**Product:** a bulk chemical delivery system that draws solvents from drums and feeds them to process tools.

**Who and why**
- Chip and display plants now change drums by hand, which stops tools and exposes staff to vapour.

**What it must do**
- Handle two solvents separately (isopropanol, PGMEA), each from two drums to two tools. An empty drum must not stop supply.
- Per solvent: 8 L/min at 3 bar; 5 L/min through 60 m of tube, 4 m up.
- Filter to 0.1 µm; keep liquid moving between calls.
- Bear 6 bar, 18 to 35 °C, day and night.
- Shut off flow and release pump and filter pressure if air or power fails.
- Catch and report a 5 L leak.
- One standing operator station, with emergency stop.

**Size and handling**
- Installed: 2.0 m wide, 1.0 m deep over fittings, 2.2 m high.
- Every unit passes a 1.0 m doorway; none over 150 kg.
- Stays upright under a 250 N push at 1.6 m; can be fixed to the floor.
- Room for a third solvent later on the same floor area.

**Site connections**
- Drums: 3/4 in flare, 1-12 thread.
- Tools, return and waste: 12.7 mm flared tube inside 19.05 mm containment.
- Exhaust per solvent: 101.6 mm duct, 119 m³/h at 250 Pa.
- Drain: 2 in NPT, axis at most 51 mm above floor.
- Air: 12.7 mm tube, 5.5 bar, 850 L/min in all. Nitrogen available.
- 120 V, 15 A.

**Safety**
- Flammable vapour: electrics near liquid suit Zone 2; the liquid is earthed.

**Business**
- 30 systems a year.
- Production cost under $60,000; tooling under $25,000 in total.
- We are a mid-size equipment builder with our own machining, fabrication and assembly, and regular suppliers for moulding, casting, forging, extrusion, printing, electronics and finishing.

# The design

**What the brief comes down to**

At 5 L/min a 9.5 mm bore runs at 1.2 m/s. Over 60 m that costs about 1.4 bar, and 4 m of lift adds 0.4 bar at most. The 8 L/min at 3 bar therefore sizes the pump. I design the liquid path for 6.9 bar. Vapour rules out motors and open contacts beside the liquid.

**Splitting it for the doorway**

1. **Two low pump modules, with one console on the left one.** A single cabinet would weigh about 300 kg, twice the limit. Two tall cabinets with their own controls would come to about 109 + 84 = 193 kg each, and would pay for the controls twice. Separate units come to 109, 109 and 84 kg.
2. **Each module is 864 wide, 762 deep and 805 high.** With a 6 mm gap the pair is 1,734 wide. The right deck stays clear for a third module. Two channels under it stiffen it for 1,200 N.
3. **A welded partition makes two bays.** The wet bay is 616 wide inside. The dry bay holds the air valves and junction board. Hoses and cables cross in sealing grommets.

**Moving solvent without a motor**

4. **An air-driven double-bellows pump.** A centrifugal pump needs an explosion-protected motor and does not prime itself from a drum. A single bellows delivers nothing while it refills. Two bellows with a mean diameter of 83 and a 12 mm stroke move 5,411 mm² × 12 = 65 mL a stroke. At 150 strokes/min that is 9.75 L/min.
5. **Four tie rods make one bellows fill as the other empties.** At 5 bar the thrust is 0.5 × 5,411 = 2,700 N. The rods push, so each carries up to 675 N in compression. Their weakest section is the O-ring groove, 5.5 across: 675 N on 23.8 mm² is 28 MPa.
6. **A bellows damper smooths the strokes.** It sweeps 65 mL against about 280 mL of air. A levelling valve keeps it near mid travel.
7. **PTFE and PFA for most of the liquid path.** The filter housing is polypropylene. In each module a 316L tee carries an earthing electrode, since plastic pipe would leave the liquid charged. The filter can charge it anew, so a 316L union follows. A second tee with its connectors and two nipples would take 212 mm, and there are 144. The union has its flare ends turned on, and two screws earth it to the valve shelf.

**Valves that shut themselves**

8. **Seven air-opened diaphragm valves a module:** two drums, supply, two tools, return and waste. Springs close them, so lost air or current stops the flow. A 4 mm lift leaves about 105 mm² between the 15 mm seat and the poppet's tip, more than the 71 mm² of the 9.5 mm bore to each tool.
9. **The spring is set by line pressure.** With 6.9 bar on both sides of the seat, the diaphragm's 660 mm² pushes up with 455 N. The spring holds 612 N shut, which leaves 157 N. One 2 mm shorter would leave 60 N, and the O-rings can use that up: on 256 mm of rubbing edge, at an assumed 0.15 N/mm, they drag 38 N, and perhaps three times as much after a long stand. Fully open it needs 808 N, and 5.5 bar on a net 1,898 mm² gives 1,044 N.
10. **Diaphragm and poppet are one PTFE piece,** so nothing pierces the barrier. Fabric-reinforced EPDM backs the 0.5 mm web.
11. **The filter's vent valve is open without air,** and releases damper and filter pressure to waste. The pump's air valve vents both heads at rest. Liquid between the pump's check valves and the shut supply and waste valves would still keep its pressure. A 1.5 mm bleed past the supply valve's seat lets it down through damper and filter to the same vent; the drum and tool valves still stop the flow.

**Keeping leaks and vapour inside**

12. **The wet bay's floor is a sump welded to all four walls.** It falls 1 degree to the rear. The drain's lip stands 2 mm proud, so a leak first fills a 14 mL well with a sensor in it.
13. **Air enters by twelve slots in the front panel** and leaves through a slotted plenum low at the back. At 119 m³/h the slots run at 2.8 m/s. A suction switch stops the module if the draught fails.
14. **Three relays in series cut the valve coils:** panel open, suction lost, leak. They act without the controller.

**A console away from the solvent**

15. **Welded polypropylene, mostly 12 mm.** It takes splashes and weighs about 11 kg/m², against 16 for 2 mm stainless. It is combustible, so it stands outside the solvent enclosure. It is also above it, and fire rises, so the sheet is a flame-retardant grade, welded with rod of the same grade.
16. **The electronics sit behind the operator's recess,** in a room purged with 5 L/min of nitrogen. The computer has its own column, cooled by room air.

**Making thirty a year**

- **Cabinets:** 304 sheet, 2 mm for the shell and 3 mm for shelves, laser cut, folded and TIG welded. Front and back have folded corners, which puts the welds on flat faces where they can be ground.
- **Pump, valves, damper and filter:** plastic parts turned and milled from rod and block. There are 420 line valves a year, but moulds for their bodies, bonnets and cylinders would use up the tooling money. The rubber backer needs a press die, and its fabric ply a form.
- **Tubes:** 3/4 in PFA, bent hot to a radius of 50 and flared. Flares leave hardly any dead space.
- **Console:** routed sheets with tongues and grooves, which locate them for hot-gas welding.

**Bought**

Flare fittings, springs, O-rings, filter cartridges, sensors, air valves, latches, hinges, feet, computer, monitor, controller, safety relay and light tower.

**Order of assembly**

1. Weld, water test and passivate the cabinets; fit the feet.
2. Build pumps, valves, dampers and filters on a clean bench.
3. Pipe the wet bay from the outlets back to the pump, then on to the drums.
4. Fit the air units and the air plate.
5. Hang the door, run hoses and sensor cables, then hang the glazed panel.
6. Weld and equip the console; bolt it to the left deck, then close that module's side hatch.
7. Cable up, pressure test with pure water, trip every interlock, dry and cap.

**Check against the brief**

- **Two solvents, two drums and two tools each, changeover:** met by the layout; switching to be tested.
- **8 L/min at 3 bar:** displacement is 9.75 L/min; to be tested.
- **5 L/min at 60 m and 4 m:** needs about 1.8 bar; to be tested.
- **0.1 µm:** met, 0.05 µm cartridge.
- **Liquid kept moving:** partly met. Pump, damper and filter circulate, but the lines to the tools stand still between calls. There is one return port, so the module circulates only from the drum it is coupled to. To ask the buyer: may these lines stand, and is one return enough?
- **6 bar, 18 to 35 °C:** designed for 6.9 bar and 15 to 40 °C; to be pressure tested. The valves close at 6.9 bar with 157 N to spare, less ring friction; that too is to be tested.
- **Day and night:** to be tested. At full rate each bellows makes 39 million cycles a year, so its life is the main risk. If one splits, solvent enters the air hoses, and nothing there stops the pump. That is a miss: a liquid sensor needs a place on the hoses and an input, and all ten of the module's inputs are taken.
- **Air or power failure:** springs stop the flow, filter and pump heads are vented, and the supply valve's bleed lets down the liquid between them; to be tripped on test.
- **5 L leak:** met inside the wet bay, but missed at the drum connections outside it; the sump holds over 30 L below the panel opening even if the drain is blocked. A tray under the drum ports must catch such a leak, and its way through the back wall to the leak sensor has to be worked out.
- **Operator station and emergency stop:** met, one desk 943 high for standing work; the stop button, at 1,013, cuts both modules' valve current through the safety relay.
- **Installed size:** met, 1,736 of 2,000 wide over the side hatch's screws, 906 of 1,000 deep over guard and fittings, 1,951 of 2,200 high.
- **Doorway and unit mass:** 864 wide against 1,000, met; 109 kg estimated against 150, to be weighed.
- **Push:** 250 N × 1.6 m = 400 N m, against 193 kg × 9.81 × 0.309 m = 585 N m with the mass at mid depth. To be tested. Floor lugs are fitted.
- **Third solvent:** the deck is free; its 1,200 N is to be load tested.
- **Drum, tool, return, waste and exhaust connections:** met, with 3/4 in flares and 1-12 thread for the drums, 12.7 mm flares inside 19.05 mm containment for tools, return and waste, and 101.6 mm exhaust collars.
- **Exhaust flow:** at 119 m³/h the panel slots take 8 to 13 of the 250 Pa; the flow through the whole module is to be measured.
- **Drain:** 2 in NPT, drawn at 50.5 against 51, with the feet at their nominal height. Welding can use up that 0.5 mm, and so can raising the feet. Level by screwing them in, which lowers a module by up to 11 mm, and measure each drain's axis.
- **Air:** the inlet takes the 12.7 mm tube; about 650 of the 850 L/min estimated, to be tested.
- **Power:** 250 W, about 2 A of the 15; met.
- **Zone 2 and earthing:** Zone 2 is missed for now. Wet-bay sensors, the pump valve and the pilot valves are rated Ex ec. The drum sockets, the drum button and the junction board with its relays are not: sealed contacts or current-limited circuits must be worked out for them. The liquid is earthed before the pump and after the filter. What charge is left is to be measured; the whole is to be assessed.
- **Cost:** not costed. Parts and labour must be priced against $60,000, and the press die, the form and any other tooling against $25,000, before release. Shared controls, bought fittings and parts without moulds serve it.

One more trade-off: the right module's side hatch faces the left module. In both modules the air plate therefore hangs on two pegs and two screws, and comes out by the narrow front door.

**Open points**

Not yet in the model below:

- Needed before release: hose sensor; drum tray; drum sockets, drum button and junction board for Zone 2.
- To settle with the buyer before release: standing tool lines, single return.

design.py (build123d, millimetres) builds the pieces and their assembly, and ends with product, the parts list, where each made piece names the folder of its shop programs. Its other words: bodies: what moves as one, the first standing still; joins: how the copies of a body hold; joints: a tree, each at 0 in the pose drawn; stops: copies that meet at the end of a range; springs: their two ends; order: each copy with the way it comes from, and how far; show: about six seconds of the product at work; carries: the load of its use; yearly: how many are made in a year; spec: the ratings, loads, sizes and flows of such a product; drives: what moves each axis; harnesses: wires and cables with their ends, holds and runs, cut to length. Part 1 of 7:

FILE: design.py
"""Modular bulk chemical delivery system: two stainless pump modules and a plastic console."""

import math
from collections import defaultdict

from build123d import *


# Places on a module: x from its left face, y back from its front face, z up from the floor.

# Threads
COARSE = {3: 0.5, 4: 0.7, 5: 0.8, 6: 1, 8: 1.25, 12: 1.75}
BODY_PITCH, FINE_PITCH, UNDERCUT = 2, 1.5, 3  # of the plastic housings; the relief is as wide as it is smaller

# Cabinet
MODULE_W, MODULE_D, MODULE_GAP = 864, 762, 6
DECK_Z, ARCH_Z, SKIRT_Z = 805, 101, 26
SKIN, SHEET, PLATE = 1.5, 2, 3  # doors, shell, shelves
RETURN = 28  # folded edges of front, back and deck
SEAM_Z = DECK_Z - RETURN
WELD_GAP = 0.15
FRONT_LEG, SIDE_LEG, LEG_RAKE = 140, 170, 56
PARTITION_X = 244
WET_LEFT, WET_RIGHT = PARTITION_X + SHEET, MODULE_W - SHEET
WET_W, WET_X = WET_RIGHT - WET_LEFT, (WET_LEFT + WET_RIGHT) / 2
INSIDE_D = MODULE_D - 2 * SHEET
SUMP_Z, SUMP_FALL = 109, 1  # falls 1 degree to the drain
DRY_FLOOR_Z, DRY_FLOOR_H = 104, 20
STIFFENER_X, STIFFENER_W, STIFFENER_H, STIFFENER_L = (450, 660), 50, 22, 700
FOOT_INSET, FOOT_PLATE, FOOT_PLATE_T, FOOT_PLATE_Z, FOOT_H = 72, 110, 5, 45, 28
ANCHOR_W, ANCHOR_L, ANCHOR_REACH, M12_CLEAR = 60, 50, 30, 13.5
TRAY_Z, TRAY_Y, TRAY_LIP = 145, (55, 545), 20
SHELF_Z, SHELF_Y, SHELF_LIP = 572, (325, 660), 25
EXHAUST_AT, EXHAUST_D, EXHAUST_WALL, EXHAUST_L = (572, 300), 101.6, 1.6, 60  # 4 in duct
PLENUM_AT, PLENUM_W, PLENUM_H, PLENUM_D = (540, 325), 400, 280, 30
PLENUM_SLOT, PLENUM_PITCH, PLENUM_ROWS = (150, 12), (195, 36), 7
DRAIN_AT, DRAIN_Z, DRAIN_D, DRAIN_BORE, DRAIN_R, DRAIN_L = (WET_X, 700), 50.5, 60.3, 52.5, 51, 64  # 2 in NPT
DRAIN_PITCH, DRAIN_THREAD_L, DRAIN_TIP_D, DRAIN_TAPER = 2.209, 20, 59.4, 16  # ASME B1.20.1, 1 in 16
GROMMETS, GROMMET_HOLE = {"pump air": (296, 548), "pilots": (540, 750), "sensors": (698, 310), "interlock": (172, 690)}, 28
GROMMET_PIECES = {"pump air": "Pump air grommet", "pilots": "Pilot grommet", "sensors": "Sensor grommet", "interlock": "Interlock grommet"}
SPENT_AIR_AT, SPENT_AIR_D, SPENT_AIR_L, SUCTION_SWITCH_AT, SUCTION_SWITCH_SIZE = (110, 280), 20, 24, (110, 600), (50, 60, 30)  # in the partition
SERVICE_AT, SERVICE_W, SERVICE_H, SERVICE_LAP = (585, 705), 500, 114, 16  # hatch behind the shelf valves
SERVICE_SCREWS = [(i * (SERVICE_W + SERVICE_LAP) / 4, j * (SERVICE_H + SERVICE_LAP) / 2) for i in range(-2, 3) for j in (-1, 1)]
LACING_RODS, LACING_D, LACING_L = [(566, 762), (720, 310)], 8, MODULE_W - PARTITION_X  # y and z
GLAND_AT, SOCKET_AT, TAP_AT, BOND_AT = (90, 240), (170, 170), (300, 720), (64, 716)  # console cable, drum couplings, suction tap, earth
GLAND_HOLE, SOCKET_D, SOCKET_HOLE, CABLE_D, THIN_CABLE_D = 20.5, 16, 16.5, 9.5, 6
MOUNT_W, MOUNT_H, TIE_SLOT, TIE_BRIDGE = 20, 6, (8, 3.5), 8
LEAK_X, LEAK_Z, LEAK_REACH, LEAK_WELL_D, LEAK_WELL_H = 770, 152, 26, 30, 28

# Door, access panel and side panel: middle, width and height of each opening
DOOR_AT, DOOR_W, DOOR_H = (132, 463), 202, 628
PANEL_AT, PANEL_W, PANEL_H = (532, 489), 550, 576
DOOR_GAP, DOOR_DEPTH, JAMB_DEPTH, JAMB_LIP, GASKET_T = 2.5, 18, 24, 16, 6
HINGE_X, HINGE_Z, HINGE_L, HINGE_LEAF, HINGE_RISE = 32, (277, 637), 58, 25, 4
FRAME_LEAF_HOLES, DOOR_LEAF_HOLES = [(-14, -22), (-18, 0), (-14, 22)], [(16, -22), (16, 22)]
DOOR_LATCH_AT, DOOR_BUTTON_AT, DOOR_VENT_AT = (197, 721), (130, 678), (197, 206)
DOOR_STUD_AT = (70, 570)
PANEL_LATCH_AT = [(PANEL_AT[0] + dx, 746) for dx in (-215, 215)]
LATCH_D, LATCH_HOLE, CAM_REACH, CAM_T = 19, 19.3, 32, 3
BUTTON_D, BUTTON_HOLE, BUTTON_TRAVEL, STOP_TRAVEL = 22, 22.5, 4, 5  # IEC 60947 22 mm devices
CONTACTS_DEPTH, BUTTON_TERMINALS = 49, [(x, y) for x in (-5, 5) for y in (-7, 7)]
VENT_D = 16
DOOR_SWING, FLAP_SWING, PANEL_TIP = 165, 185, 12
WINDOW_AT, WINDOW_W, WINDOW_H, WINDOW_R = (PANEL_AT[0], 392), 428, 310, 12
WINDOW_LAP, GLASS_LAP, WINDOW_STUD_OFF, WINDOW_T, WINDOW_SEAL = 24, 11, 17, 6, 1.7
WINDOW_STUDS = [(i * (WINDOW_W / 2 + WINDOW_STUD_OFF), j * (WINDOW_H / 2 + WINDOW_STUD_OFF)) for i in (-1, 0, 1) for j in (-1, 0, 1) if i or j]
SLOT_AT, SLOT_L, SLOT_W, SLOT_PITCH = (PANEL_AT[0], 623), 123, 8, (142, 21.5)
PULL_AT, PULL_W, PULL_H, POCKET_W, POCKET_H = (PANEL_AT[0], 712), 138, 76, 106, 52
PLACARD_AT, PLACARD_W, PLACARD_H = (PANEL_AT[0], 479), 174, 119
PIN_X, PIN_Y = [PANEL_AT[0] + dx for dx in (-180, 180)], 11
SILL_AT = (PIN_Y - 5, PANEL_AT[1] - PANEL_H / 2 + DOOR_GAP)  # y and z of the line that the panel tips about
INTERLOCK_AT, INTERLOCK_GAP, INTERLOCK_L, TAB_W, TAB_H = (287, 690), 2, 60, 48, 28
STAY_X, STAY_W, STAY_CLEAR, STAY_CATCH = 302, 12, 3, 6
HATCH_AT, HATCH_W, HATCH_H, HATCH_LIP = (410, 355), 630, 430, 28
HATCH_SCREWS = [(dy, dz) for dy in (-255, 0, 255) for dz in (-200, 200)] + [(dy, dz) for dy in (-300, 300) for dz in (0, 190)]

# 3/4 in flared PFA tube; nuts 1-12 UNF, ports G3/4 (ISO 228), each sealed by an O-ring in its connector's collar
TUBE_D, TUBE_WALL, TUBE_BEND = 19.05, 1.6, 50
TUBE_R, BORE_R, FLARE_R = TUBE_D / 2, TUBE_D / 2 - TUBE_WALL, TUBE_D / 2 + TUBE_WALL
NUT_THREAD, NUT_PITCH, NUT_D, NOSE_D, NOSE_L, END_L = 25.4, 2.117, 32, 19.1, 14, 26
PORT_D, PORT_PITCH, PORT_DEPTH, PORT_ENGAGED = 26.44, 1.814, 13, 10
PORT_L, NOSE_RELIEF, NOSE_RELIEF_D = END_L + SHEET, 3.5, 22.5  # a flare end that is turned on a body
CONNECTOR_L, LEG, LONG_LEG = 36, 42, 92
COLLAR_D, COLLAR_T, PORT_RECESS = 35, 4, (31.8, 1.5)
FLARE_NUT, UNION_NUT = (1 - END_L, 7), (3 - END_L, 5)  # mouth and back; a union's nut runs 3 clear of its thread before it meets its partner
STRAIGHTS = {"Nipple tube": 22, "Short tube": 64, "Long tube": 144}
NIPPLE, SHORT, LONG = STRAIGHTS.values()
BULKHEAD_THREAD, BULKHEAD_HEX, COUPLING_D, COUPLING_L = 36, 10, 46, 16
OUTLET_STEPS, OUTLET_BORE, OUTLET_PITCH = (22, 34, 45), 9.5, 1.27  # 1/2 in flare, 3/4-20 UNEF
SLEEVE_D, SLEEVE_L, SLEEVE_ROOM, SLEEVE_MOUTH, SEEP_D, SEEP_CIRCLE = 44, 56, 50, 37, 3.5, 27
BULKHEAD_REACH = COUPLING_L + SHEET + END_L

# Air-operated diaphragm valve, heights from its base
VALVE_BASE, VALVE_BASE_T, VALVE_W, VALVE_CORNER, VALVE_AXIS = 76, 8, 62, 13, 28
VALVE_SCREWS, VALVE_OUTLETS, BONNET_FLUTES = [(-32, -32), (32, 32)], [(14.2, -5.6), (14.2, 5.6)], (12, 10, 2)  # flutes: count, cutter, depth
SEAT_Z, SEAT_D, SEAT_LAND, WELL_Z, WELL_D, WAY_Z, WAY_D = 50, 15, 19, 46, 42, 20, 14
RIM_Z, RIM_D, BODY_TOP, BONNET_THREAD = 62, 52, 68, 60
BONNET_Z, BONNET_D, BONNET_H, TOWER_D, BONNET_TOP = 57, 80, 42, 42, 120
PISTON_Z, PISTON_T, PISTON_BORE, STEM_D, STEM_BORE, VALVE_STROKE = 76, 8, 53, 14, 14.2, 4
CYLINDER_D, CYLINDER_THREAD = 57, (BODY_TOP + UNDERCUT, 81)  # it is 12 into the bonnet before the spring bears
CEILING_Z, STEM_TOP, STEM_ROOM_TOP = PISTON_Z + PISTON_T + VALVE_STROKE, 104, 110
SPRING_Z, SPRING_TOP, SPRING_ROOM = 81, 111, (19, 36)  # 612 N shut, 808 N open and 3 short of solid
STEM_RINGS, STEM_GROOVE, PISTON_GROOVE = (68.5, 99), (10.7, 2.6), (47.7, 4)  # root and width
HUB_Z, VALVE_WEB = RIM_Z - VALVE_STROKE / 2, (STEM_D + 1, WELL_D - 1)  # the diaphragm's web lies flat at half stroke
FOIL, BACKER_T, BACKER_CLAMPED, PLY_T, PLY_D = 0.5, 2, 1.6, 0.3, 50  # a PTFE web, the rubber behind it and the fabric in that
DIAPHRAGM_STACK = FOIL + BACKER_CLAMPED
BED_Z = HUB_Z + VALVE_STROKE + FOIL + BACKER_T  # the open diaphragm lies on the cylinder's underside
POPPET_D, POPPET_TIP, POPPET_NECK, HUB_D, STUD_D, STUD_L, STUD_TAPPED, OUTLET_D = 21, (10, SEAT_Z - 3), 4, 10, 6, 8, 9.2, 9.5
SIDE_PORT_AT, SIDE_PORT_DEPTH = (12, -VALVE_W / 2, 34), 9  # G1/8, into the waste valve's outlet
PILOT_X, PILOT_DEPTH, PILOT_LEAN, AIR_WAY_Z = 9, 5.5, 20, PISTON_Z - 1.2
WEEP_Z, WEEP_ANGLE, BLEED_D, KEY_CIRCLE, KEY_HOLE = BODY_TOP + UNDERCUT / 2, 105, 1.5, 32, 3
VALVE_REACH = VALVE_W / 2 + CONNECTOR_L

# Hand valve and earthing tee
COCK_W, COCK_REACH, COCK_TOP, PLUG_D, PLUG_HALF, GLAND_D, GLAND_TOP, KNOB_Z = 36, 46, 26, 24, 13, 28, 50, 63
SPINDLE_D, GLAND_FLATS, GLAND_FLATS_Z, KNOB_H, KNOB_SOCKET, KNOB_SCREW_Z = 10, 24, 36, 27, 16, 9
PLUG_TAPER, PLUG_TOP, PLUG_FLOOR, PLUG_WAY, COCK_THROAT, GLAND_RECESS, GLAND_SCREW_Z = 10, PLUG_HALF - 0.5, -PLUG_HALF - 2, 12, 15, (17, 2), 21  # 1 in 10
COCK_SCREWS = [(0, -27), (0, 27)]
STOP_PIN_D, STOP_PIN_HOLE, STOP_PIN_L, STOP_PIN_Z = 3, 2.98, 16, 47
EARTH_TEE_L, EARTH_TEE_D, EARTH_SEAT = 96, COLLAR_D, 14.5
EARTH_UNION_REACH, EARTH_UNION_W, EARTH_UNION_SCREWS = LONG / 2 - NIPPLE, 30, [(-14, 26), (14, 26)]  # with two nipples it is as long as a long tube
POST_D, POST_RECESS, POST_THREADS = 14, 8, (16, 12)
FLARE_RING_T = COCK_REACH + UNION_NUT[0] - COCK_W / 2

# Double-bellows pump, lengths from its middle
PUMP_D, PUMP_BODY, PUMP_END, PUMP_STROKE = 170, 38, 114, 6
PUMP_PORT, PUMP_FLAT = 19, 82
BELLOWS_SEAT, BELLOWS_D, BELLOWS_NECK, BELLOWS_BORE, BELLOWS_END, BELLOWS_THREAD = 30, 96, 76, 70, 89, 80
DRIVE_HUB, BELLOWS_RELIEF = 1, (77.5, 2.25)  # the relief's root and width
BELLOWS_SHOULDER = BELLOWS_END - DRIVE_HUB - BELLOWS_SEAT
FLANGE_T, FLANGE_GROOVE = PUMP_BODY - BELLOWS_SEAT, (93, 2.6)
FOLDS, FOLD_PITCH, FOLD_WALL, FOLD_RIM, FIRST_FOLD = 8, 5.4, 1.6, 1.5, 14.6
HALF_RING_D, HALF_RING_T, DRIVE_PLATE_D, DRIVE_PLATE_T = 137, 4, 128, 8
HEAD_ROOM, HEAD_FLOOR, PUMP_STUD_L, STROKE_SENSOR_L = DRIVE_PLATE_D + 2, BELLOWS_END + DRIVE_PLATE_T + PUMP_STROKE, 250, 50
TIE_CIRCLE, TIE_D, BUSH_D, BOLT_CIRCLE = 114, 8, 14, 156
CHECK_Y, CHECK_SEAT, CHECK_D, CHECK_BORE, CHECK_L, CHECK_ROOM, CHECK_PORT = 17.5, 16, 30, 23, 30, 26, 14
POPPET_L, POPPET_LIFT, POPPET_NOSE, POPPET_FLATS, KEY_SLOT = 10, 3, 3, 17.5, (4, 2)
POPPET_TOP, POPPET_POCKET, POPPET_SLOT = CHECK_ROOM - POPPET_LIFT, 18, 10
HEAD_GROOVE, ROD_GROOVE, BUSH_GROOVE, GALLERY_D, SPOT_D = (140.4, 145.6, 1.5), (5.5, 2), (11.5, 2), 13, 22
AIR_PORT_AT, STROKE_SENSOR_AT = 70, BELLOWS_END - PUMP_STROKE + 1.5  # a plate reaches its sensor shortly before the end of its discharge
PUMP_FOOT_W, PUMP_FOOT_SCREWS = 220, (98, PUMP_END - 18)  # across and along the pump

# Bellows damper, heights from the shelf, and 10 in filter
DAMPER_D, DAMPER_FLAT, DAMPER_SEAT, DAMPER_BORE, DAMPER_WAY_X = 120, 57, 46, 16, -24
DAMPER_TOP, DAMPER_BASE_W, DAMPER_PLATE_T, DAMPER_BOLT_L = DAMPER_SEAT + FLANGE_T, 152, 5, 180
DAMPER_FOLDS, DAMPER_FOLD_D, DAMPER_NECK, DAMPER_HEAD, DAMPER_TRAVEL = 9, (64, 90), 70, 12, 7  # it sweeps 65 mL, one stroke of the pump
DAMPER_SCREWS, DAMPER_BOLTS, BOLT_TIP_HOLE = [(-68, -35), (68, 35)], [(x, y) for x in (-47, 47) for y in (-47, 47)], 10
DOME_TOP, DOME_WALL, DOME_ROOM, LEVELLER_PORT = DAMPER_BOLT_L - DAMPER_PLATE_T, 8, 84, (0, 20, 20)
BACKSTOP_D, BACKSTOP_SLOT = 32, (12, 10)
FILTER_HALF, FILTER_INLET, FILTER_AXIS, FILTER_HEAD_H, FILTER_WAY = 50, 38, 49, 76, 26
BOWL_THREAD, BOWL_PITCH, BOWL_ENGAGED, BOWL_RELIEF, BOWL_NECK, BOWL_BORE, BOWL_L = 90, 3, 15, 4.5, 84, 74, 276
BOWL_COLLAR, BOWL_FLOOR, BOWL_GROOVE, BOWL_RING_Z, BOWL_HEX, DOWNCOMER_X, DOWNCOMER_D = 32, 15, (81, 2.6), -3.5, (65, 9), 31.5, 11
SPIGOT_D, SPIGOT_L, SPIGOT_GROOVE, SPIGOT_RINGS = 44.5, 16, (38.8, 4.5), (4.5, 11)  # socket for a 2-222 cartridge end
FILTER_SCREWS = [(55, -41), (-43, 41)]
CARTRIDGE_D, CARTRIDGE_L, BOWL_SEAT = 68, 254, 27
FILTER_VENT_AT, BOWL_DRAIN_AT, BLEEDER_DEPTH, BLEEDER_WAY = (DOWNCOMER_X, 0), (-22, 0), BOWL_FLOOR + 1.5, 4
VENT_OUTLET, VENT_PILOT, VENT_ELBOW_MOUTH, BARB_TIP, LINE_GAUGE_DEPTH = (0, 32, 16), (0, 24, 46), (20, 0, 15), (0, -16, 7.5), 11
TRAY_TIES = [(350, 275, 0), (535, 340, 90), (550, 520, 90)]  # for the bowl's drain hose: x, y and its angle

# Pipe runs
RUN_Z, FRONT_RUN_Y, REAR_RUN_Y, PUMP_X = 237, 110, 190, 375
PUMP_Y = REAR_RUN_Y + LEG + SHORT + CONNECTOR_L + PUMP_FLAT
FIRST_UNION_X = PUMP_X - PUMP_PORT + LONG_LEG
PIPE_POST_X, COCK_X = FIRST_UNION_X + 3, FIRST_UNION_X + NIPPLE + COCK_REACH
EARTH_TEE_X = COCK_X + COCK_REACH + NIPPLE + CONNECTOR_L + EARTH_TEE_L / 2
TEE_POST_AT = (EARTH_TEE_X - 14, FRONT_RUN_Y)
SUCTION_X = EARTH_TEE_X + EARTH_TEE_L / 2 + CONNECTOR_L + NIPPLE + LEG
TEE_PITCH = 2 * LEG + NIPPLE
WASTE_TEE_X = PUMP_X + PUMP_PORT + TEE_PITCH
SUPPLY_X = WASTE_TEE_X + LEG + SHORT + VALVE_REACH
DISCHARGE_X = SUPPLY_X + VALVE_REACH + NIPPLE + LEG
WASTE_X, WASTE_Y, WASTE_Z = 807, 300, 373
UPPER_Z = SHELF_Z + VALVE_AXIS
HEADER_X = [302 + k * TEE_PITCH for k in range(3)]  # behind the filter: two tools and the return to the drum
DRUM_X = [716 - k * TEE_PITCH for k in range(2)]
SHELF_VALVE_X, OUTLET_X = [*HEADER_X, *DRUM_X, WASTE_X], [*HEADER_X, WASTE_X]
SHELF_VALVE_Y = MODULE_D - SHEET - END_L - SHORT - VALVE_REACH
HEADER_Y = SHELF_VALVE_Y - VALVE_REACH - NIPPLE - LEG
EARTH_UNION_Y = HEADER_Y - LEG - LONG / 2
FILTER_X, FILTER_Y, FILTER_Z = HEADER_X[0], HEADER_Y - LEG - LONG - CONNECTOR_L - FILTER_HALF, UPPER_Z - FILTER_AXIS
DAMPER_X, DAMPER_Y, RISER_Y, CROSSING_Z = 512, 385, 510, 470
BENT = {
    "Suction riser": [(SUCTION_X, FRONT_RUN_Y, RUN_Z + LEG), (SUCTION_X, FRONT_RUN_Y, UPPER_Z), (DRUM_X[0], 260, UPPER_Z), (DRUM_X[0], HEADER_Y - LEG, UPPER_Z)],
    "Discharge riser": [(DAMPER_X, DAMPER_Y, SHELF_Z + DAMPER_PLATE_T - CONNECTOR_L), (DAMPER_X, DAMPER_Y, CROSSING_Z), (DISCHARGE_X, RISER_Y, CROSSING_Z),
                        (DISCHARGE_X, RISER_Y, RUN_Z), (DISCHARGE_X, REAR_RUN_Y + LEG, RUN_Z)],
    "Filter feed": [(FILTER_X + FILTER_INLET, FILTER_Y + FILTER_HALF + CONNECTOR_L, UPPER_Z), (FILTER_X + FILTER_INLET, DAMPER_Y, UPPER_Z),
                    (DAMPER_X - DAMPER_FLAT - CONNECTOR_L, DAMPER_Y, UPPER_Z)],
    "Waste branch": [(WASTE_TEE_X, REAR_RUN_Y + LEG, RUN_Z), (WASTE_TEE_X, WASTE_Y, RUN_Z), (640, WASTE_Y, WASTE_Z), (WASTE_X - LEG, WASTE_Y, WASTE_Z)],
    "Waste riser": [(WASTE_X, WASTE_Y, WASTE_Z + LEG), (WASTE_X, WASTE_Y, UPPER_Z), (WASTE_X, SHELF_VALVE_Y - VALVE_REACH, UPPER_Z)],
}

# Air bracket behind the door, for what is set or locked by hand: x and z
AIR_BRACKET_Y, AIR_BRACKET_CORNER, AIR_BRACKET_NOTCH = 230, (175, 545), 40
AIR_UNIT_AT, AIR_UNIT_OFF, AIR_UNIT_ENDS, AIR_UNIT_SCREWS = (100, 665), 50, (-50, 70), [(-30, -45), (-30, 45)]
ELBOW_RISE, ELBOW_LEG, ELBOW_FLOOR, BRANCH_PITCH = 20, 32, 9, 15  # the fittings at the air unit's two ends
AIR_INLET_AT, AIR_TUBE_D, AIR_TUBE_L = (AIR_UNIT_AT[0] + AIR_UNIT_ENDS[0] - ELBOW_RISE, AIR_UNIT_AT[1]), 12.7, 565  # 1/2 in compression
REGULATOR_AT, REGULATOR_NECK, REGULATOR_W = (68, 575), 30, 44
REGULATOR_PORTS = {"in": (8, (1, 0, 0)), "pump": (8, (0, -1, 0)), "damper": (4, (0, 0, -1))}  # hose, and the way from the body's middle

# Air plate on the partition; it comes out by the door. Places from its middle
AIR_PLATE_AT, AIR_PLATE_W, AIR_PLATE_H, SPACER_H = (320, 355), 340, 340, 12
AIR_PLATE_X = PARTITION_X - SPACER_H - PLATE
AIR_PLATE_SCREWS, AIR_PLATE_PEGS, PEG_D, PEG_NECK = [(155, -155), (155, 155)], [(-162, -110), (-162, 110)], 6, PLATE + 0.2
PUMP_VALVE_AT, PUMP_VALVE_SCREWS = (45, 45), [(-28, -13), (28, -13)]
ISLAND_AT, ISLAND_SCREWS = (-65, 125), [(-74, 0), (74, 0)]
ISLAND_STATIONS, ISLAND_HALF, ISLAND_PORT_Z, ISLAND_SUPPLY, ISLAND_SOCKET = [16 * k - 56 for k in range(8)], 32, 12, 30, -30
JUNCTION_AT, JUNCTION_W, JUNCTION_H = (-30, -100), 160, 100
AIR_PLATE_TIES = {"high": (148, 125, 90), "front": (148, -5, 90), "low": (-160, -150, 0)}  # x, y and the bundle's angle
BOARD_T, BOARD_RISE, BOARD_INSET = 1.6, 8, 5
G8, G4, G2, G8_PITCH, G4_PITCH = 9.73, 13.16, 20.96, 0.907, 1.337  # G1/8, G1/4, G1/2
RAIL_W, RAIL_H, RAIL_INSET, CLAMP_DROP = 35, 7.5, 10, 10  # EN 60715 top-hat rail

# Console, on the left module
WALL, THIN_WALL, PROUD = 12, 6, 5
CONSOLE_W, CONSOLE_D, COLUMN_W = 850, 750, 180
CONSOLE_X = MODULE_W / 2
CONSOLE_LEFT, CONSOLE_RIGHT = CONSOLE_X - CONSOLE_W / 2, CONSOLE_X + CONSOLE_W / 2
LEFT_COLUMN_X, RIGHT_COLUMN_X = CONSOLE_LEFT + COLUMN_W / 2, CONSOLE_RIGHT - COLUMN_W / 2
CONSOLE_INSIDE, COLUMN_INSIDE, RECESS_W = CONSOLE_W - 2 * WALL, COLUMN_W - 2 * WALL, CONSOLE_W - 2 * COLUMN_W
CONSOLE_Z, KNEE_Z, CONSOLE_TOP, SLOPE = 855, 1351, 1649, 37
RIDGE_Y = (CONSOLE_TOP - KNEE_Z) / math.tan(math.radians(SLOPE))
FRONT_KNEE_Z = KNEE_Z - PROUD * math.tan(math.radians(90 - SLOPE) / 2)
FRONT_RIDGE_Y = RIDGE_Y + PROUD * math.tan(math.radians(SLOPE) / 2)
FLOOR_TOP, ROOF_Z, ROOF_Y = CONSOLE_Z + WALL, CONSOLE_TOP - PROUD, 425
DESK_Y, DESK_Z, RECESS_D = 2, 943, 530
TONGUE, GROOVE_DEPTH, GROOVE_W, GROOVE_R = 3, 3.2, WALL + 0.2, 5  # they locate the sheets for welding
FLOOR_TONGUE, ROOF_TONGUE, DESK_TONGUE = (60, 690), (455, 720), (40, 450)  # from and to in y
SIDE_GROOVES, CHEEK_GROOVES = {CONSOLE_Z: FLOOR_TONGUE, ROOF_Z - WALL: ROOF_TONGUE}, {DESK_Z - WALL: DESK_TONGUE}
VISOR_L, VISOR_T, VISOR_SCREWS, VISOR_DROP, CLEAT_W = 362, 6, (454, 270), 172, 36
PAD_D, PAD_H, PAD_SEAT = 56, 28, 25
TOMMY_D, TOMMY_Z, TOMMY_DEPTH, PAD_TURNS = 6, 9, 15, (90, 225, 90, 90)
SPARE_ENTRY_AT = (42, 500)
PAD_STUD_L, PAD_STUD_TOP = 80, 64  # through the deck
PAD_AT = [(CONSOLE_X + dx, y) for dx in (-380, 380) for y in (48, CONSOLE_D - 48)]
FLAP_AT, FLAP_W, FLAP_H, FLAP_R, FLAP_GAP = (LEFT_COLUMN_X, 1139), 120, 326, 15, 1.5
FLAP_HINGE_X, FLAP_LATCH_X, FLAP_DZ = FLAP_AT[0] - (FLAP_W - FLAP_GAP) / 2, FLAP_AT[0] + 27, (-100, 100)
FLAP_HINGE_L, FLAP_HINGE_LEAF, FLAP_HINGE_RISE, FLAP_HINGE_SCREWS = 30, 13, 5, (8.5, 9)
BUTTON_Z, BUTTON_TAG_RISE, STOP_Z, GUARD_D, GUARD_H = (1291, 1207, 1123), 30, 1013, 98, 40
BUTTON_HATCH_AT, BUTTON_HATCH_W, BUTTON_HATCH_H = (160, 1150), 180, 360  # in the right side
GAUGE_X, GAUGE_Y, GAUGE_Z, GAUGE_D, GAUGE_BODY, GAUGE_L, UPSTAND_W = CONSOLE_LEFT + 81, 462, 1733, 130, 102, 140, 162
GAUGE_KNOBS, DIAL_SCREWS, ZERO_SCREW, POINTER_PIVOT, POINTER_ANGLES = [(-22, -29), (22, -29)], [(-39, -2), (39, -2)], (0, -47), (0, -42), (10, 25)
BEACON_Y, BEACON_D, BEACON_BASE, LENS_H = 446, 70, 102, 49
MONITOR_Y, MONITOR_Z, MONITOR_W, MONITOR_H, MONITOR_TILT, SCREEN_W, SCREEN_H = 255, 1028, 436, 364, 12, 376, 301
KEYBOARD_Y, KEYBOARD_W, KEYBOARD_D, KEYBOARD_TILT, KEY_PITCH = 62, 436, 185, 8, 18.5
PC_HATCH_AT, PC_HATCH_W, PC_HATCH_H, PC_HATCH_LIP, PC_HATCH_T = (375, 1105), 630, 420, 28, 4
PC_HATCH_SCREWS = [(i * 300, j * 195) for i in (-1, 0, 1) for j in (-1, 0, 1) if i or j]
COMPUTER_Y, COMPUTER_SIZE, COMPUTER_SCREWS = 270, (95, 300, 290), [(0, -162), (0, 162)]
REAR_AT, REAR_W, REAR_H, REAR_LAP = (CONSOLE_X, 1270), 600, 630, 24
REAR_SCREWS = [(i * (REAR_W + REAR_LAP) / 2, j * (REAR_H + REAR_LAP) / 2) for i in (-1, 0, 1) for j in (-1, 0, 1) if i or j]
BUTTON_HATCH_SCREWS = [(i * (BUTTON_HATCH_W + REAR_LAP) / 2, j * (BUTTON_HATCH_H + REAR_LAP) / 2) for i in (-1, 1) for j in (-1, 0, 1)]
COLUMN_GLANDS = {"computer": (LEFT_COLUMN_X, 902), "monitor": (115, 1015), "network": (110, 1290)}  # out of the purged room
FAN_AT, FAN_W, FAN_T, FAN_SCREWS = (450, 1480), 80, 25, [(i * 35.75, j * 35.75) for i in (-1, 1) for j in (-1, 1)]  # on the left cheek
AIR_SLOT, AIR_SLOT_PITCH, AIR_SLOTS, AIR_INTAKE_AT = (64, 8), 14, 5, (LEFT_COLUMN_X, 485)
ENTRY_Z, ENTRY_X, BOND_ENTRY_X = 898, {"left": 195, "mains": 255, "right": 385, "tools": 490}, {"left": 145, "right": 330}
PURGE_AT, PURGE_METER_L, PURGE_VENT_AT, ROOF_ENTRY_Y = (800, 1050), 120, (50, 1560), 690
ISOLATOR_AT, ISOLATOR_W, INSERT_HOLE, INSERT_L = (52, 1130), 48, 6, 8
CABLE_SLOT_Y, CABLE_SLOT_Z, CABLE_SLOT = 497, DESK_Z + 15, (54, 24)  # in the left cheek
BACKPLATE_W, BACKPLATE_H, LONG_RAIL_L, SHORT_RAIL_L = 560, 610, 420, 120
RAIL_Y, SHORT_RAIL_AT = (165, -50), (210, -240)
DUCT_Y, DUCT_W, DUCT_H, DUCT_CATCH, DUCT_SLOTS = (280, 50, -150), 40, 60, (53, 55, 0.6), [25 * k - 187.5 for k in range(16)]
BACKPLATE_TIES = {"control high": (-255, 190, 90), "control low": (-255, -95, 90), "mains high": (255, 190, 90), "mains middle": (255, -5, 90), "mains low": (255, -95, 90)}
BACKPLATE_SCREWS = [(x, y) for x in (-220, 220) for y in (-285, 285)]
RELAY_BOARD_AT, RELAY_BOARD_W, RELAY_BOARD_H = (-60, -250), 130, 90
SOCKETS = {"C13": (24.5, 16.5, 17), "HDMI": (14, 4.6, 9), "USB-A": (12.5, 5.1, 12), "USB-B": (8.5, 7.8, 9), "RJ45": (11.9, 6.9, 13), "D-sub 25": (38.4, 7.9, 6)}  # the opening for each plug
RAIL_UNITS = {  # width, height, depth, height of the front, depth of the shoulders, terminals a side
    "Main breaker": (35.6, 85, 68, 45, 44, 2), "Branch breaker": (17.8, 85, 68, 45, 44, 1), "Power supply": (40, 125, 113, 110, 100, 4),
    "Contactor": (45, 85, 97, 51, 68, 5), "Safety relay": (22.5, 100, 110, 60, 90, 5), "Controller": (110, 100, 70, 56, 55, 20),
    "Signal module": (70, 100, 70, 56, 55, 12), "Terminal row": (83.2, 48, 42, 33, 31.5, 16), "End stop": (9.5, 45, 28, 30, 22, 1),
    "Circuit protector": (36, 90, 98, 50, 70, 6),
}

UP = (Align.CENTER, Align.CENTER, Align.MIN)
CUT = Mode.SUBTRACT
X, Y, Z = Vector(1, 0, 0), Vector(0, 1, 0), Vector(0, 0, 1)


# Features that many pieces share

def outline(*corners):
    """A closed sketch through (x, y) or (x, y, radius); a negative radius is a chamfer."""
    with BuildSketch() as sketch:
        Polygon(*[corner[:2] for corner in corners], align=None)
        for x, y, radius in [corner for corner in corners if len(corner) == 3]:
            vertex = sketch.vertices().sort_by_distance((x, y, 0))[0]
            fillet(vertex, radius) if radius > 0 else chamfer(vertex, -radius)
    return sketch.sketch


def folded(line, t):
    """The section of a sheet that lies left of the line, bent with an inside radius of t."""
    points = [Vector(*p) for p in line]
    lefts = [Z.cross(b - a).normalized() for a, b in zip(points, points[1:])]
    near, far = [], []
    for point, before, after in zip(points, [lefts[0], *lefts], [*lefts, lefts[-1]]):
        across = point + (before + after) * (t / (1 + before.dot(after)))
        turn = round(before.cross(after).Z, 6)
        near.append((point.X, point.Y, 2 * t if turn > 0 else t)[:3 if turn else 2])
        far.append((across.X, across.Y, t if turn > 0 else 2 * t)[:3 if turn else 2])
    return outline(*near, *far[::-1])


def prism(plane, sketch, start, end, mode=Mode.ADD):
    extrude(plane.offset(start) * sketch, amount=end - start, dir=plane.z_dir, mode=mode)


def turned(*profile, mode=Mode.ADD):
    """Revolves a profile of (radius, z) about Z."""
    revolve(Plane.XZ * outline(*profile), Axis.Z, mode=mode)


def boss(d, at, way, length, mode=Mode.ADD):
    with Locations(Plane(at, z_dir=way)):
        Cylinder(d / 2, length, align=UP, mode=mode)


def bore(d, at, way, depth):
    boss(d, at, way, depth, CUT)


def tapped(d, at, way, depth, pitch=None):
    """A blind thread, drilled two pitches deeper."""
    pitch = pitch or COARSE[d]
    bore(d, at, way, depth)
    bore(round(d - pitch, 1), at, way, depth + 2 * pitch)


def pipe_port(at, way):  # G3/4
    tapped(PORT_D, at, way, PORT_DEPTH, PORT_PITCH)


def holes(d, places, z, depth):
    """Upright holes from z downward."""
    with Locations(*[(x, y, z - depth) for x, y in places]):
        Cylinder(d / 2, depth, align=UP, mode=CUT)


def pad(w, h, z0, z1, r=0, at=((0, 0),), mode=Mode.ADD):
    with BuildSketch(Plane.XY.offset(z0)) as sketch, Locations(*at):
        RectangleRounded(w, h, r) if r else Rectangle(w, h)
    extrude(sketch.sketch, amount=z1 - z0, mode=mode)


def hexagon(flats, z0, z1, mode=Mode.ADD):
    with BuildSketch(Plane.XY.offset(z0)) as sketch:
        RegularPolygon(flats / 2, 6, major_radius=False)
    extrude(sketch.sketch, amount=z1 - z0, mode=mode)


def flutes(d, count, width, depth, z0, z1):
    with Locations((0, 0, z0)), PolarLocations(d / 2 + width / 2 - depth, count):
        Cylinder(width / 2, z1 - z0, align=UP, mode=CUT)


def ring(inner, outer, z0, z1, mode=Mode.ADD):
    turned((inner / 2, z0), (outer / 2, z0), (outer / 2, z1), (inner / 2, z1), mode=mode)


def seal_groove(groove, z):
    root, width = groove
    ring(root, root + 2 * width, z - width / 2, z + width / 2, CUT)


def fold_gaps(first, count):
    return [(z, z + FOLD_PITCH / 2 - FOLD_WALL) for z in (first + k * FOLD_PITCH / 2 for k in range(count))]


def folds(inner, outer, gaps):
    """Cuts a tube into a bellows."""
    for gap in gaps[::2]:
        ring(inner - 2, outer - 2 * FOLD_RIM, *gap, CUT)
    for gap in gaps[1::2]:
        ring(inner + 2 * FOLD_RIM, outer + 2, *gap, CUT)


def sockets(*ports):
    for kind, mouth in ports:
        with Locations(mouth):
            Box(*SOCKETS[kind], align=(Align.CENTER, Align.CENTER, Align.MAX), mode=CUT)
            if kind == "C13":  # the blades of an IEC 60320 C14 inlet
                with Locations(*[(x, y, -SOCKETS[kind][2]) for x, y in ((-7, -2), (0, 2), (7, -2))]):
                    Box(2, 4, 15, align=UP)


def shifted(places, by):
    return [(x + by[0], y + by[1]) for x, y in places]


def circle_of(d, count, start):
    angles = [math.radians(start + 360 * k / count) for k in range(count)]
    return [(d / 2 * math.cos(a), d / 2 * math.sin(a)) for a in angles]


def board_holes(w, h):
    return [(i * (w / 2 - BOARD_INSET), j * (h / 2 - BOARD_INSET)) for i in (-1, 1) for j in (-1, 1)]


def rail_holes(length):
    return [(i * (length / 2 - RAIL_INSET), 0) for i in (-1, 1)]


def on(at, z=Z, x=None):
    """A place: origin, the way of the piece's z, and of its x."""
    return Location(Plane(at, x_dir=(Y if abs(z.X) > 0.9 else X) if x is None else x, z_dir=z))


def front(at, y=0, x=X):
    return on((at[0], y, at[1]), -Y, x)


def rear(at, y):
    return on((at[0], y, at[1]), Y, -X)


def tray(w, d, h, t):
    """A sheet with four edges folded up; the corners are left open for the weld."""
    with BuildPart() as part:
        for plane, across, along in ((Plane.XZ, w / 2, d / 2), (Plane.YZ, d / 2, w / 2)):
            prism(plane, folded([(-across, h), (-across, 0), (across, 0), (across, h)], t), 2 * t - along, along - 2 * t)
        pad(t, d - 2 * (t + WELD_GAP), 2 * t, h, at=[(side * (w - t) / 2, 0) for side in (-1, 1)])
        pad(w - 2 * (t + WELD_GAP), t, 2 * t, h, at=[(0, side * (d - t) / 2) for side in (-1, 1)])
    return part.part


def flat_frame(w, h, lap, t, r, screws=(), hole=0):
    """A flat frame round an opening of w by h."""
    with BuildPart() as part:
        with BuildSketch():
            RectangleRounded(w + 2 * lap, h + 2 * lap, r)
            RectangleRounded(w, h, r, mode=CUT)
        extrude(amount=t)
        if screws:
            holes(hole, screws, t, t)
    return part.part


def arch(span, leg):
    """What is cut out of a skirt between its two legs."""
    return outline((leg, SKIRT_Z), (span - leg, SKIRT_Z), (span - leg - LEG_RAKE, ARCH_Z, 3), (leg + LEG_RAKE, ARCH_Z, 3))


def heading(degrees):
    return X.rotate(Axis.Z, degrees)


ELECTRODE_WAY = X.rotate(Axis.Y, -25)
PILOT_WAY = (-Z).rotate(Axis.Y, -PILOT_LEAN)
PILOT_HOLES = [(side * PILOT_X - 1.2, 0, BONNET_TOP) for side in (-1, 1)]  # to the stem, and out of the spring's room
GALLERIES = [(Vector(PORT_ENGAGED - PUMP_FLAT, 0, side * PUMP_PORT), Y * side * CHECK_Y) for side in (-1, 1)]
FOLD_GAPS = fold_gaps(FIRST_FOLD, 2 * FOLDS)  # inside and outside in turn
DAMPER_GAPS = fold_gaps(FIRST_FOLD + FLANGE_T, 2 * DAMPER_FOLDS)
BACKSTOP_H, DAMPER_CROWN = DAMPER_GAPS[-1][1] - DAMPER_TRAVEL, DAMPER_GAPS[-1][1] + DAMPER_HEAD
KEY_HOLES = circle_of(KEY_CIRCLE, 2, WEEP_ANGLE)
SEEP_HOLES = circle_of(SEEP_CIRCLE, 4, 0)
TIE_RODS, PUMP_BOLTS = circle_of(TIE_CIRCLE, 4, 45), circle_of(BOLT_CIRCLE, 6, 30)
FRAME_HINGE_HOLES = [p for z in HINGE_Z for p in shifted(FRAME_LEAF_HOLES, (HINGE_X, z))]
DOOR_HINGE_HOLES = [p for z in HINGE_Z for p in shifted(DOOR_LEAF_HOLES, (HINGE_X, z))]
VALVE_POSTS = shifted(VALVE_SCREWS, (SUPPLY_X, REAR_RUN_Y)) + shifted(COCK_SCREWS, (COCK_X, FRONT_RUN_Y))
PIPE_POST_SCREWS = [(0, -22), (0, 34)]
PUMP_SCREWS = [(PUMP_X + i * PUMP_FOOT_SCREWS[1], PUMP_Y + j * PUMP_FOOT_SCREWS[0]) for i in (-1, 1) for j in (-1, 1)]
COMPUTER_PORTS = {use: (kind, rear((0, z), COMPUTER_SIZE[1] / 2))
                  for use, kind, z in (("mains", "C13", 35), ("video", "HDMI", 85), ("touch", "USB-A", 105), ("keys", "USB-A", 125), ("fan", "USB-A", 190), ("network", "RJ45", 250))}
MONITOR_PORTS = {use: (kind, on((x, 40, -48), -Y)) for use, kind, x in (("mains", "C13", -80), ("video", "HDMI", -115), ("touch", "USB-B", -142))}
CONTROLLER_PORT, SIGNAL_PORT = ("RJ45", Pos(35, 12, RAIL_H + RAIL_UNITS["Controller"][2])), ("D-sub 25", Pos(0, -10, RAIL_H + RAIL_UNITS["Signal module"][2]))
SUMP_PLACE = Location((WET_X, MODULE_D / 2, SUMP_Z), (-SUMP_FALL, 0, 0))
LEAK_WELL_AT = (LEAK_X - WET_X, INSIDE_D / 2 - LEAK_REACH)
PURGE_INLET = on((0, 15 - PURGE_METER_L, 15), -Y)


# Cabinet weldment

def end_wall():
    """Front or back: its sides and top are folded in, and butt welded to the walls and the deck."""
    with BuildPart() as part:
        with Locations(rear((MODULE_W / 2, 0), 0)):
            add(tray(MODULE_W, 2 * DECK_Z, RETURN, SHEET))
        split(bisect_by=Plane.XY.offset(SKIRT_Z))
    return part.part


def make_front_shell():
    with BuildPart() as part:
        add(end_wall())
        with BuildSketch(Plane.XZ):
            add(arch(MODULE_W, FRONT_LEG))
            with Locations(DOOR_AT):
                RectangleRounded(DOOR_W, DOOR_H, SHEET)
            with Locations(PANEL_AT):
                RectangleRounded(PANEL_W, PANEL_H, SHEET)
            with Locations(*FRAME_HINGE_HOLES):
                Circle(5.4 / 2)  # M4 clinch nuts
        extrude(amount=-SHEET, mode=CUT)
    return part.part


def make_deck():
    with BuildPart() as part:
        prism(Plane.XZ, folded([(MODULE_W, -RETURN), (MODULE_W, 0), (0, 0), (0, -RETURN)], SHEET), RETURN - MODULE_D, -RETURN)
    return part.part


def make_console_deck():
    with BuildPart() as part:
        add(make_deck())
        holes(M12_CLEAR, PAD_AT, 0, SHEET)  # under the console's pads
        holes(GLAND_HOLE, [SPARE_ENTRY_AT], 0, SHEET)
    return part.part


def make_back_wall():
    with BuildPart() as part:
        with Locations(Location((MODULE_W, 0, 0), (0, 0, 180))):
            add(end_wall())
        with BuildSketch(Plane.XZ):
            add(arch(MODULE_W, FRONT_LEG))
            with Locations(*[(x, UPPER_Z) for x in SHELF_VALVE_X]):
                Circle(BULKHEAD_THREAD / 2 + 0.5)
            with Locations(EXHAUST_AT):
                Circle(EXHAUST_D / 2 - EXHAUST_WALL)
            with Locations(GLAND_AT, AIR_INLET_AT):
                Circle(GLAND_HOLE / 2)
            with Locations(SOCKET_AT, TAP_AT):
                Circle(SOCKET_HOLE / 2)
            with Locations(SERVICE_AT):
                RectangleRounded(SERVICE_W, SERVICE_H, 8)
                with Locations(*SERVICE_SCREWS):
                    Circle(5 / 2)
        extrude(amount=SHEET, mode=CUT)
    return part.part


def make_service_frame():
    return flat_frame(SERVICE_W, SERVICE_H, SERVICE_LAP, PLATE, 8, SERVICE_SCREWS, 4)


def make_service_gasket():
    return flat_frame(SERVICE_W, SERVICE_H, SERVICE_LAP, 2, 8, SERVICE_SCREWS, 5)


def make_service_cover():
    with BuildPart() as part:
        pad(SERVICE_W + 2 * SERVICE_LAP, SERVICE_H + 2 * SERVICE_LAP, 0, SHEET, 8)
        holes(4.5, SERVICE_SCREWS, SHEET, SHEET)
    return part.part


def side_wall():
    with BuildPart() as part:
        with BuildSketch():
            add(outline((RETURN, SKIRT_Z), (MODULE_D - RETURN, SKIRT_Z), (MODULE_D - RETURN, SEAM_Z), (RETURN, SEAM_Z)))
            add(arch(MODULE_D, SIDE_LEG), mode=CUT)
        extrude(amount=SHEET)
    return part.part


def make_right_wall():
    with BuildPart() as part:
        add(side_wall())
        holes(LACING_D + 0.2, LACING_RODS, SHEET, SHEET)  # plug welded
    return part.part


def make_left_wall():
    with BuildPart() as part:
        add(side_wall())
        pad(HATCH_W, HATCH_H, 0, SHEET, 8, [HATCH_AT], CUT)
    return part.part


def make_side_frame():
    return flat_frame(HATCH_W - 2 * HATCH_LIP, HATCH_H - 2 * HATCH_LIP, HATCH_LIP + 10, PLATE, 8, HATCH_SCREWS, 4)


def make_side_panel():
    with BuildPart() as part:
        pad(HATCH_W - 0.8, HATCH_H - 0.8, 0, SHEET, 7.6)
        holes(4.5, HATCH_SCREWS, SHEET, SHEET)
    return part.part


def make_partition():
    top, back = DECK_Z - SHEET, MODULE_D - SHEET
    with BuildPart() as part:
        extrude(outline((SHEET, ARCH_Z), (back, ARCH_Z), (back, top, 2.2), (SHEET, top, 2.2)), amount=SHEET)
        for d, places in ((GROMMET_HOLE, GROMMETS.values()), (LACING_D + 0.2, LACING_RODS), (SPENT_AIR_D + 0.2, [SPENT_AIR_AT]), (SOCKET_HOLE, [SUCTION_SWITCH_AT])):
            holes(d, places, SHEET, SHEET)
    return part.part


def make_spent_air_coupling():  # G1/4
    with BuildPart() as part:
        ring(G4, SPENT_AIR_D, -SPENT_AIR_L / 2, SPENT_AIR_L / 2)
    return part.part


def make_sump():  # the wet bay's floor, welded tight to all four walls
    x, y = WET_W / 2, INSIDE_D / 2
    with BuildPart() as part:
        extrude(outline((-x, -y), (x, -y, SHEET), (x, y, SHEET), (-x, y)), amount=SHEET)
        holes(DRAIN_D + 0.3, [(0, DRAIN_AT[1] - MODULE_D / 2)], SHEET, SHEET)
        holes(LEAK_WELL_D + 0.2, [LEAK_WELL_AT], SHEET, SHEET)
    return part.part


def make_leak_well():  # a leak fills it before it rises to the drain's lip
    with BuildPart() as part:
        boss(LEAK_WELL_D, (0, 0, 0), -Z, LEAK_WELL_H)
        bore(LEAK_WELL_D - 2 * SHEET, (0, 0, 0), -Z, LEAK_WELL_H - SHEET)
    return part.part


def make_dry_floor():
    return tray(PARTITION_X - SHEET, INSIDE_D, DRY_FLOOR_H, SHEET)


def make_deck_stiffener():
    half = STIFFENER_W / 2
    with BuildPart() as part:
        prism(Plane.XZ, folded([(-half, 0), (-half, -STIFFENER_H), (half, -STIFFENER_H), (half, 0)], SHEET), -STIFFENER_L / 2, STIFFENER_L / 2)
    return part.part


def make_foot_plate():
    near, far = SHEET - FOOT_INSET, FOOT_PLATE - FOOT_INSET
    with BuildPart() as part:
        extrude(outline((near, near, 3), (far, near), (far, far, 30), (near, far)), amount=FOOT_PLATE_T)
        Hole(M12_CLEAR / 2)
    return part.part


def make_anchor_lug():  # for an M12 floor anchor with a nut above and below
    half = ANCHOR_W / 2
    with BuildPart() as part:
        extrude(outline((-half, 0), (half, 0), (half, ANCHOR_L, 12), (-half, ANCHOR_L, 12)), amount=FOOT_PLATE_T)
        holes(M12_CLEAR, [(0, ANCHOR_REACH)], FOOT_PLATE_T, FOOT_PLATE_T)
    return part.part


def shelf_section(span, lip):
    return folded([(span[1], -lip), (span[1], 0), (span[0], 0), (span[0], -lip)], PLATE)


def make_pump_tray():
    with BuildPart() as part:
        prism(Plane.YZ, shelf_section(TRAY_Y, TRAY_LIP), WET_LEFT, WET_RIGHT)
        holes(5, PUMP_SCREWS + shifted(PIPE_POST_SCREWS, (PIPE_POST_X, FRONT_RUN_Y)), 0, PLATE)
        with BuildSketch(), Locations((SUPPLY_X, PUMP_Y)), GridLocations(0, 70, 1, 3):
            SlotOverall(280, 10)  # spills run through to the sump
        extrude(amount=-PLATE, mode=CUT)
        tie_bridges(TRAY_TIES)
    return part.part


def make_valve_shelf():
    with BuildPart() as part:
        prism(Plane.YZ, shelf_section(SHELF_Y, SHELF_LIP), WET_LEFT, WET_RIGHT)
        holes(5, [p for x in SHELF_VALVE_X for p in shifted(VALVE_SCREWS, (x, SHELF_VALVE_Y))], 0, PLATE)
        holes(5, shifted(DAMPER_SCREWS, (DAMPER_X, DAMPER_Y)), 0, PLATE)
        holes(5, [(FILTER_X - y, EARTH_UNION_Y + x) for x, y in EARTH_UNION_SCREWS], 0, PLATE)
        holes(60, [(DAMPER_X, DAMPER_Y)], 0, PLATE)
        holes(BOLT_TIP_HOLE, shifted(DAMPER_BOLTS, (DAMPER_X, DAMPER_Y)), 0, PLATE)  # room for the tips of the damper's bolts
    return part.part


def make_filter_bracket():
    with BuildPart() as part:
        prism(Plane.YZ, folded([(68, -2 * SHELF_LIP), (68, 0), (-68, 0)], PLATE), WET_LEFT - FILTER_X, 68)
        holes(BOWL_THREAD + 2, [(0, 0)], 0, PLATE)
        holes(5, FILTER_SCREWS, 0, PLATE)
    return part.part

def jamb(w, h):
    """A pan behind an opening; its rim is welded to the front, its open floor carries the gasket."""
    with BuildPart() as part:
        add(tray(w + 2 * SHEET, h + 2 * SHEET, JAMB_DEPTH - SHEET, SHEET))
        pad(w - 2 * JAMB_LIP, h - 2 * JAMB_LIP, 0, SHEET, 4, mode=CUT)
    return part.part


def make_door_jamb():
    return jamb(DOOR_W, DOOR_H)


def from_middle(places, middle):
    return shifted(places, (-middle[0], -middle[1]))


def make_panel_jamb():
    sensor = from_middle([INTERLOCK_AT], PANEL_AT)
    with BuildPart() as part:
        add(jamb(PANEL_W, PANEL_H))
        pad(TAB_W, TAB_H, 0, SHEET, 4, sensor)  # tab for the interlock sensor and the panel's stay
        holes(12.4, sensor, SHEET, SHEET)
        for x in PIN_X:
            bore(5.2, (x - PANEL_AT[0], -PANEL_H / 2, JAMB_DEPTH - PIN_Y), -Y, SHEET)
    return part.part


def make_panel_pin():
    with BuildPart() as part:
        turned((0, -SHEET - 1), (2.5, -SHEET - 1), (2.5, 0), (5, 0), (5, DOOR_GAP), (2.5, DOOR_GAP), (2.5, 9), (1.5, 11), (0, 11))
    return part.part


def make_exhaust_plenum():
    """A slotted pan before the collar: it draws the heavy vapour evenly, down to the sump."""
    with BuildPart() as part:
        add(tray(PLENUM_W, PLENUM_H, PLENUM_D, SKIN))
        with BuildSketch(), GridLocations(*PLENUM_PITCH, 2, PLENUM_ROWS):
            SlotOverall(*PLENUM_SLOT)
        extrude(amount=SKIN, mode=CUT)
    return part.part


def make_exhaust_collar():
    with BuildPart() as part:
        ring(EXHAUST_D - 2 * EXHAUST_WALL, EXHAUST_D, 0, EXHAUST_L)
    return part.part


def make_port_coupling():
    with BuildPart() as part:
        ring(BULKHEAD_THREAD, COUPLING_D, 0, COUPLING_L)
    return part.part


def make_drain_elbow():
    with BuildPart() as part:
        with BuildLine():
            FilletPolyline((0, 0, DRAIN_R + 6), (0, 0, 0), (0, DRAIN_R + 6, 0), radius=DRAIN_R)
        with BuildSketch(Plane.XY.offset(DRAIN_R + 6)):
            Circle(DRAIN_D / 2)
            Circle(DRAIN_BORE / 2, mode=CUT)
        sweep()
    return part.part


def make_drain_nipple():  # 2 in NPT
    cone = (DRAIN_D - DRAIN_TIP_D) * DRAIN_TAPER
    with BuildPart() as part:
        turned((DRAIN_BORE / 2, 0), (DRAIN_D / 2, 0), (DRAIN_D / 2, DRAIN_L - cone), (DRAIN_TIP_D / 2, DRAIN_L, -1.5), (DRAIN_BORE / 2, DRAIN_L))
    return part.part


def make_plate_boss():
    with BuildPart() as part:
        ring(5, 16, 0, SPACER_H)
    return part.part


def make_plate_peg():  # the air plate's rear edge slides under its head
    head = SPACER_H + PEG_NECK
    with BuildPart() as part:
        turned((0, 0), (8, 0), (8, SPACER_H), (PEG_D / 2, SPACER_H), (PEG_D / 2, head), (PEG_D, head), (PEG_D, head + PLATE, -1), (0, head + PLATE))
    return part.part


def make_air_bracket():  # welded into the corner of left wall and deck
    (right, low), top = AIR_BRACKET_CORNER, DECK_Z - SHEET
    with BuildPart() as part:
        prism(Plane.XY, outline((SHEET + AIR_BRACKET_NOTCH, low), (right, low, 10), (right, top), (SHEET, top, 2.2), (SHEET, low + AIR_BRACKET_NOTCH)), -PLATE, 0)
        for d, places in ((5, shifted(AIR_UNIT_SCREWS, AIR_UNIT_AT)), (REGULATOR_NECK + 0.5, [REGULATOR_AT]), (16, [AIR_INLET_AT])):
            holes(d, places, 0, PLATE)
    return part.part
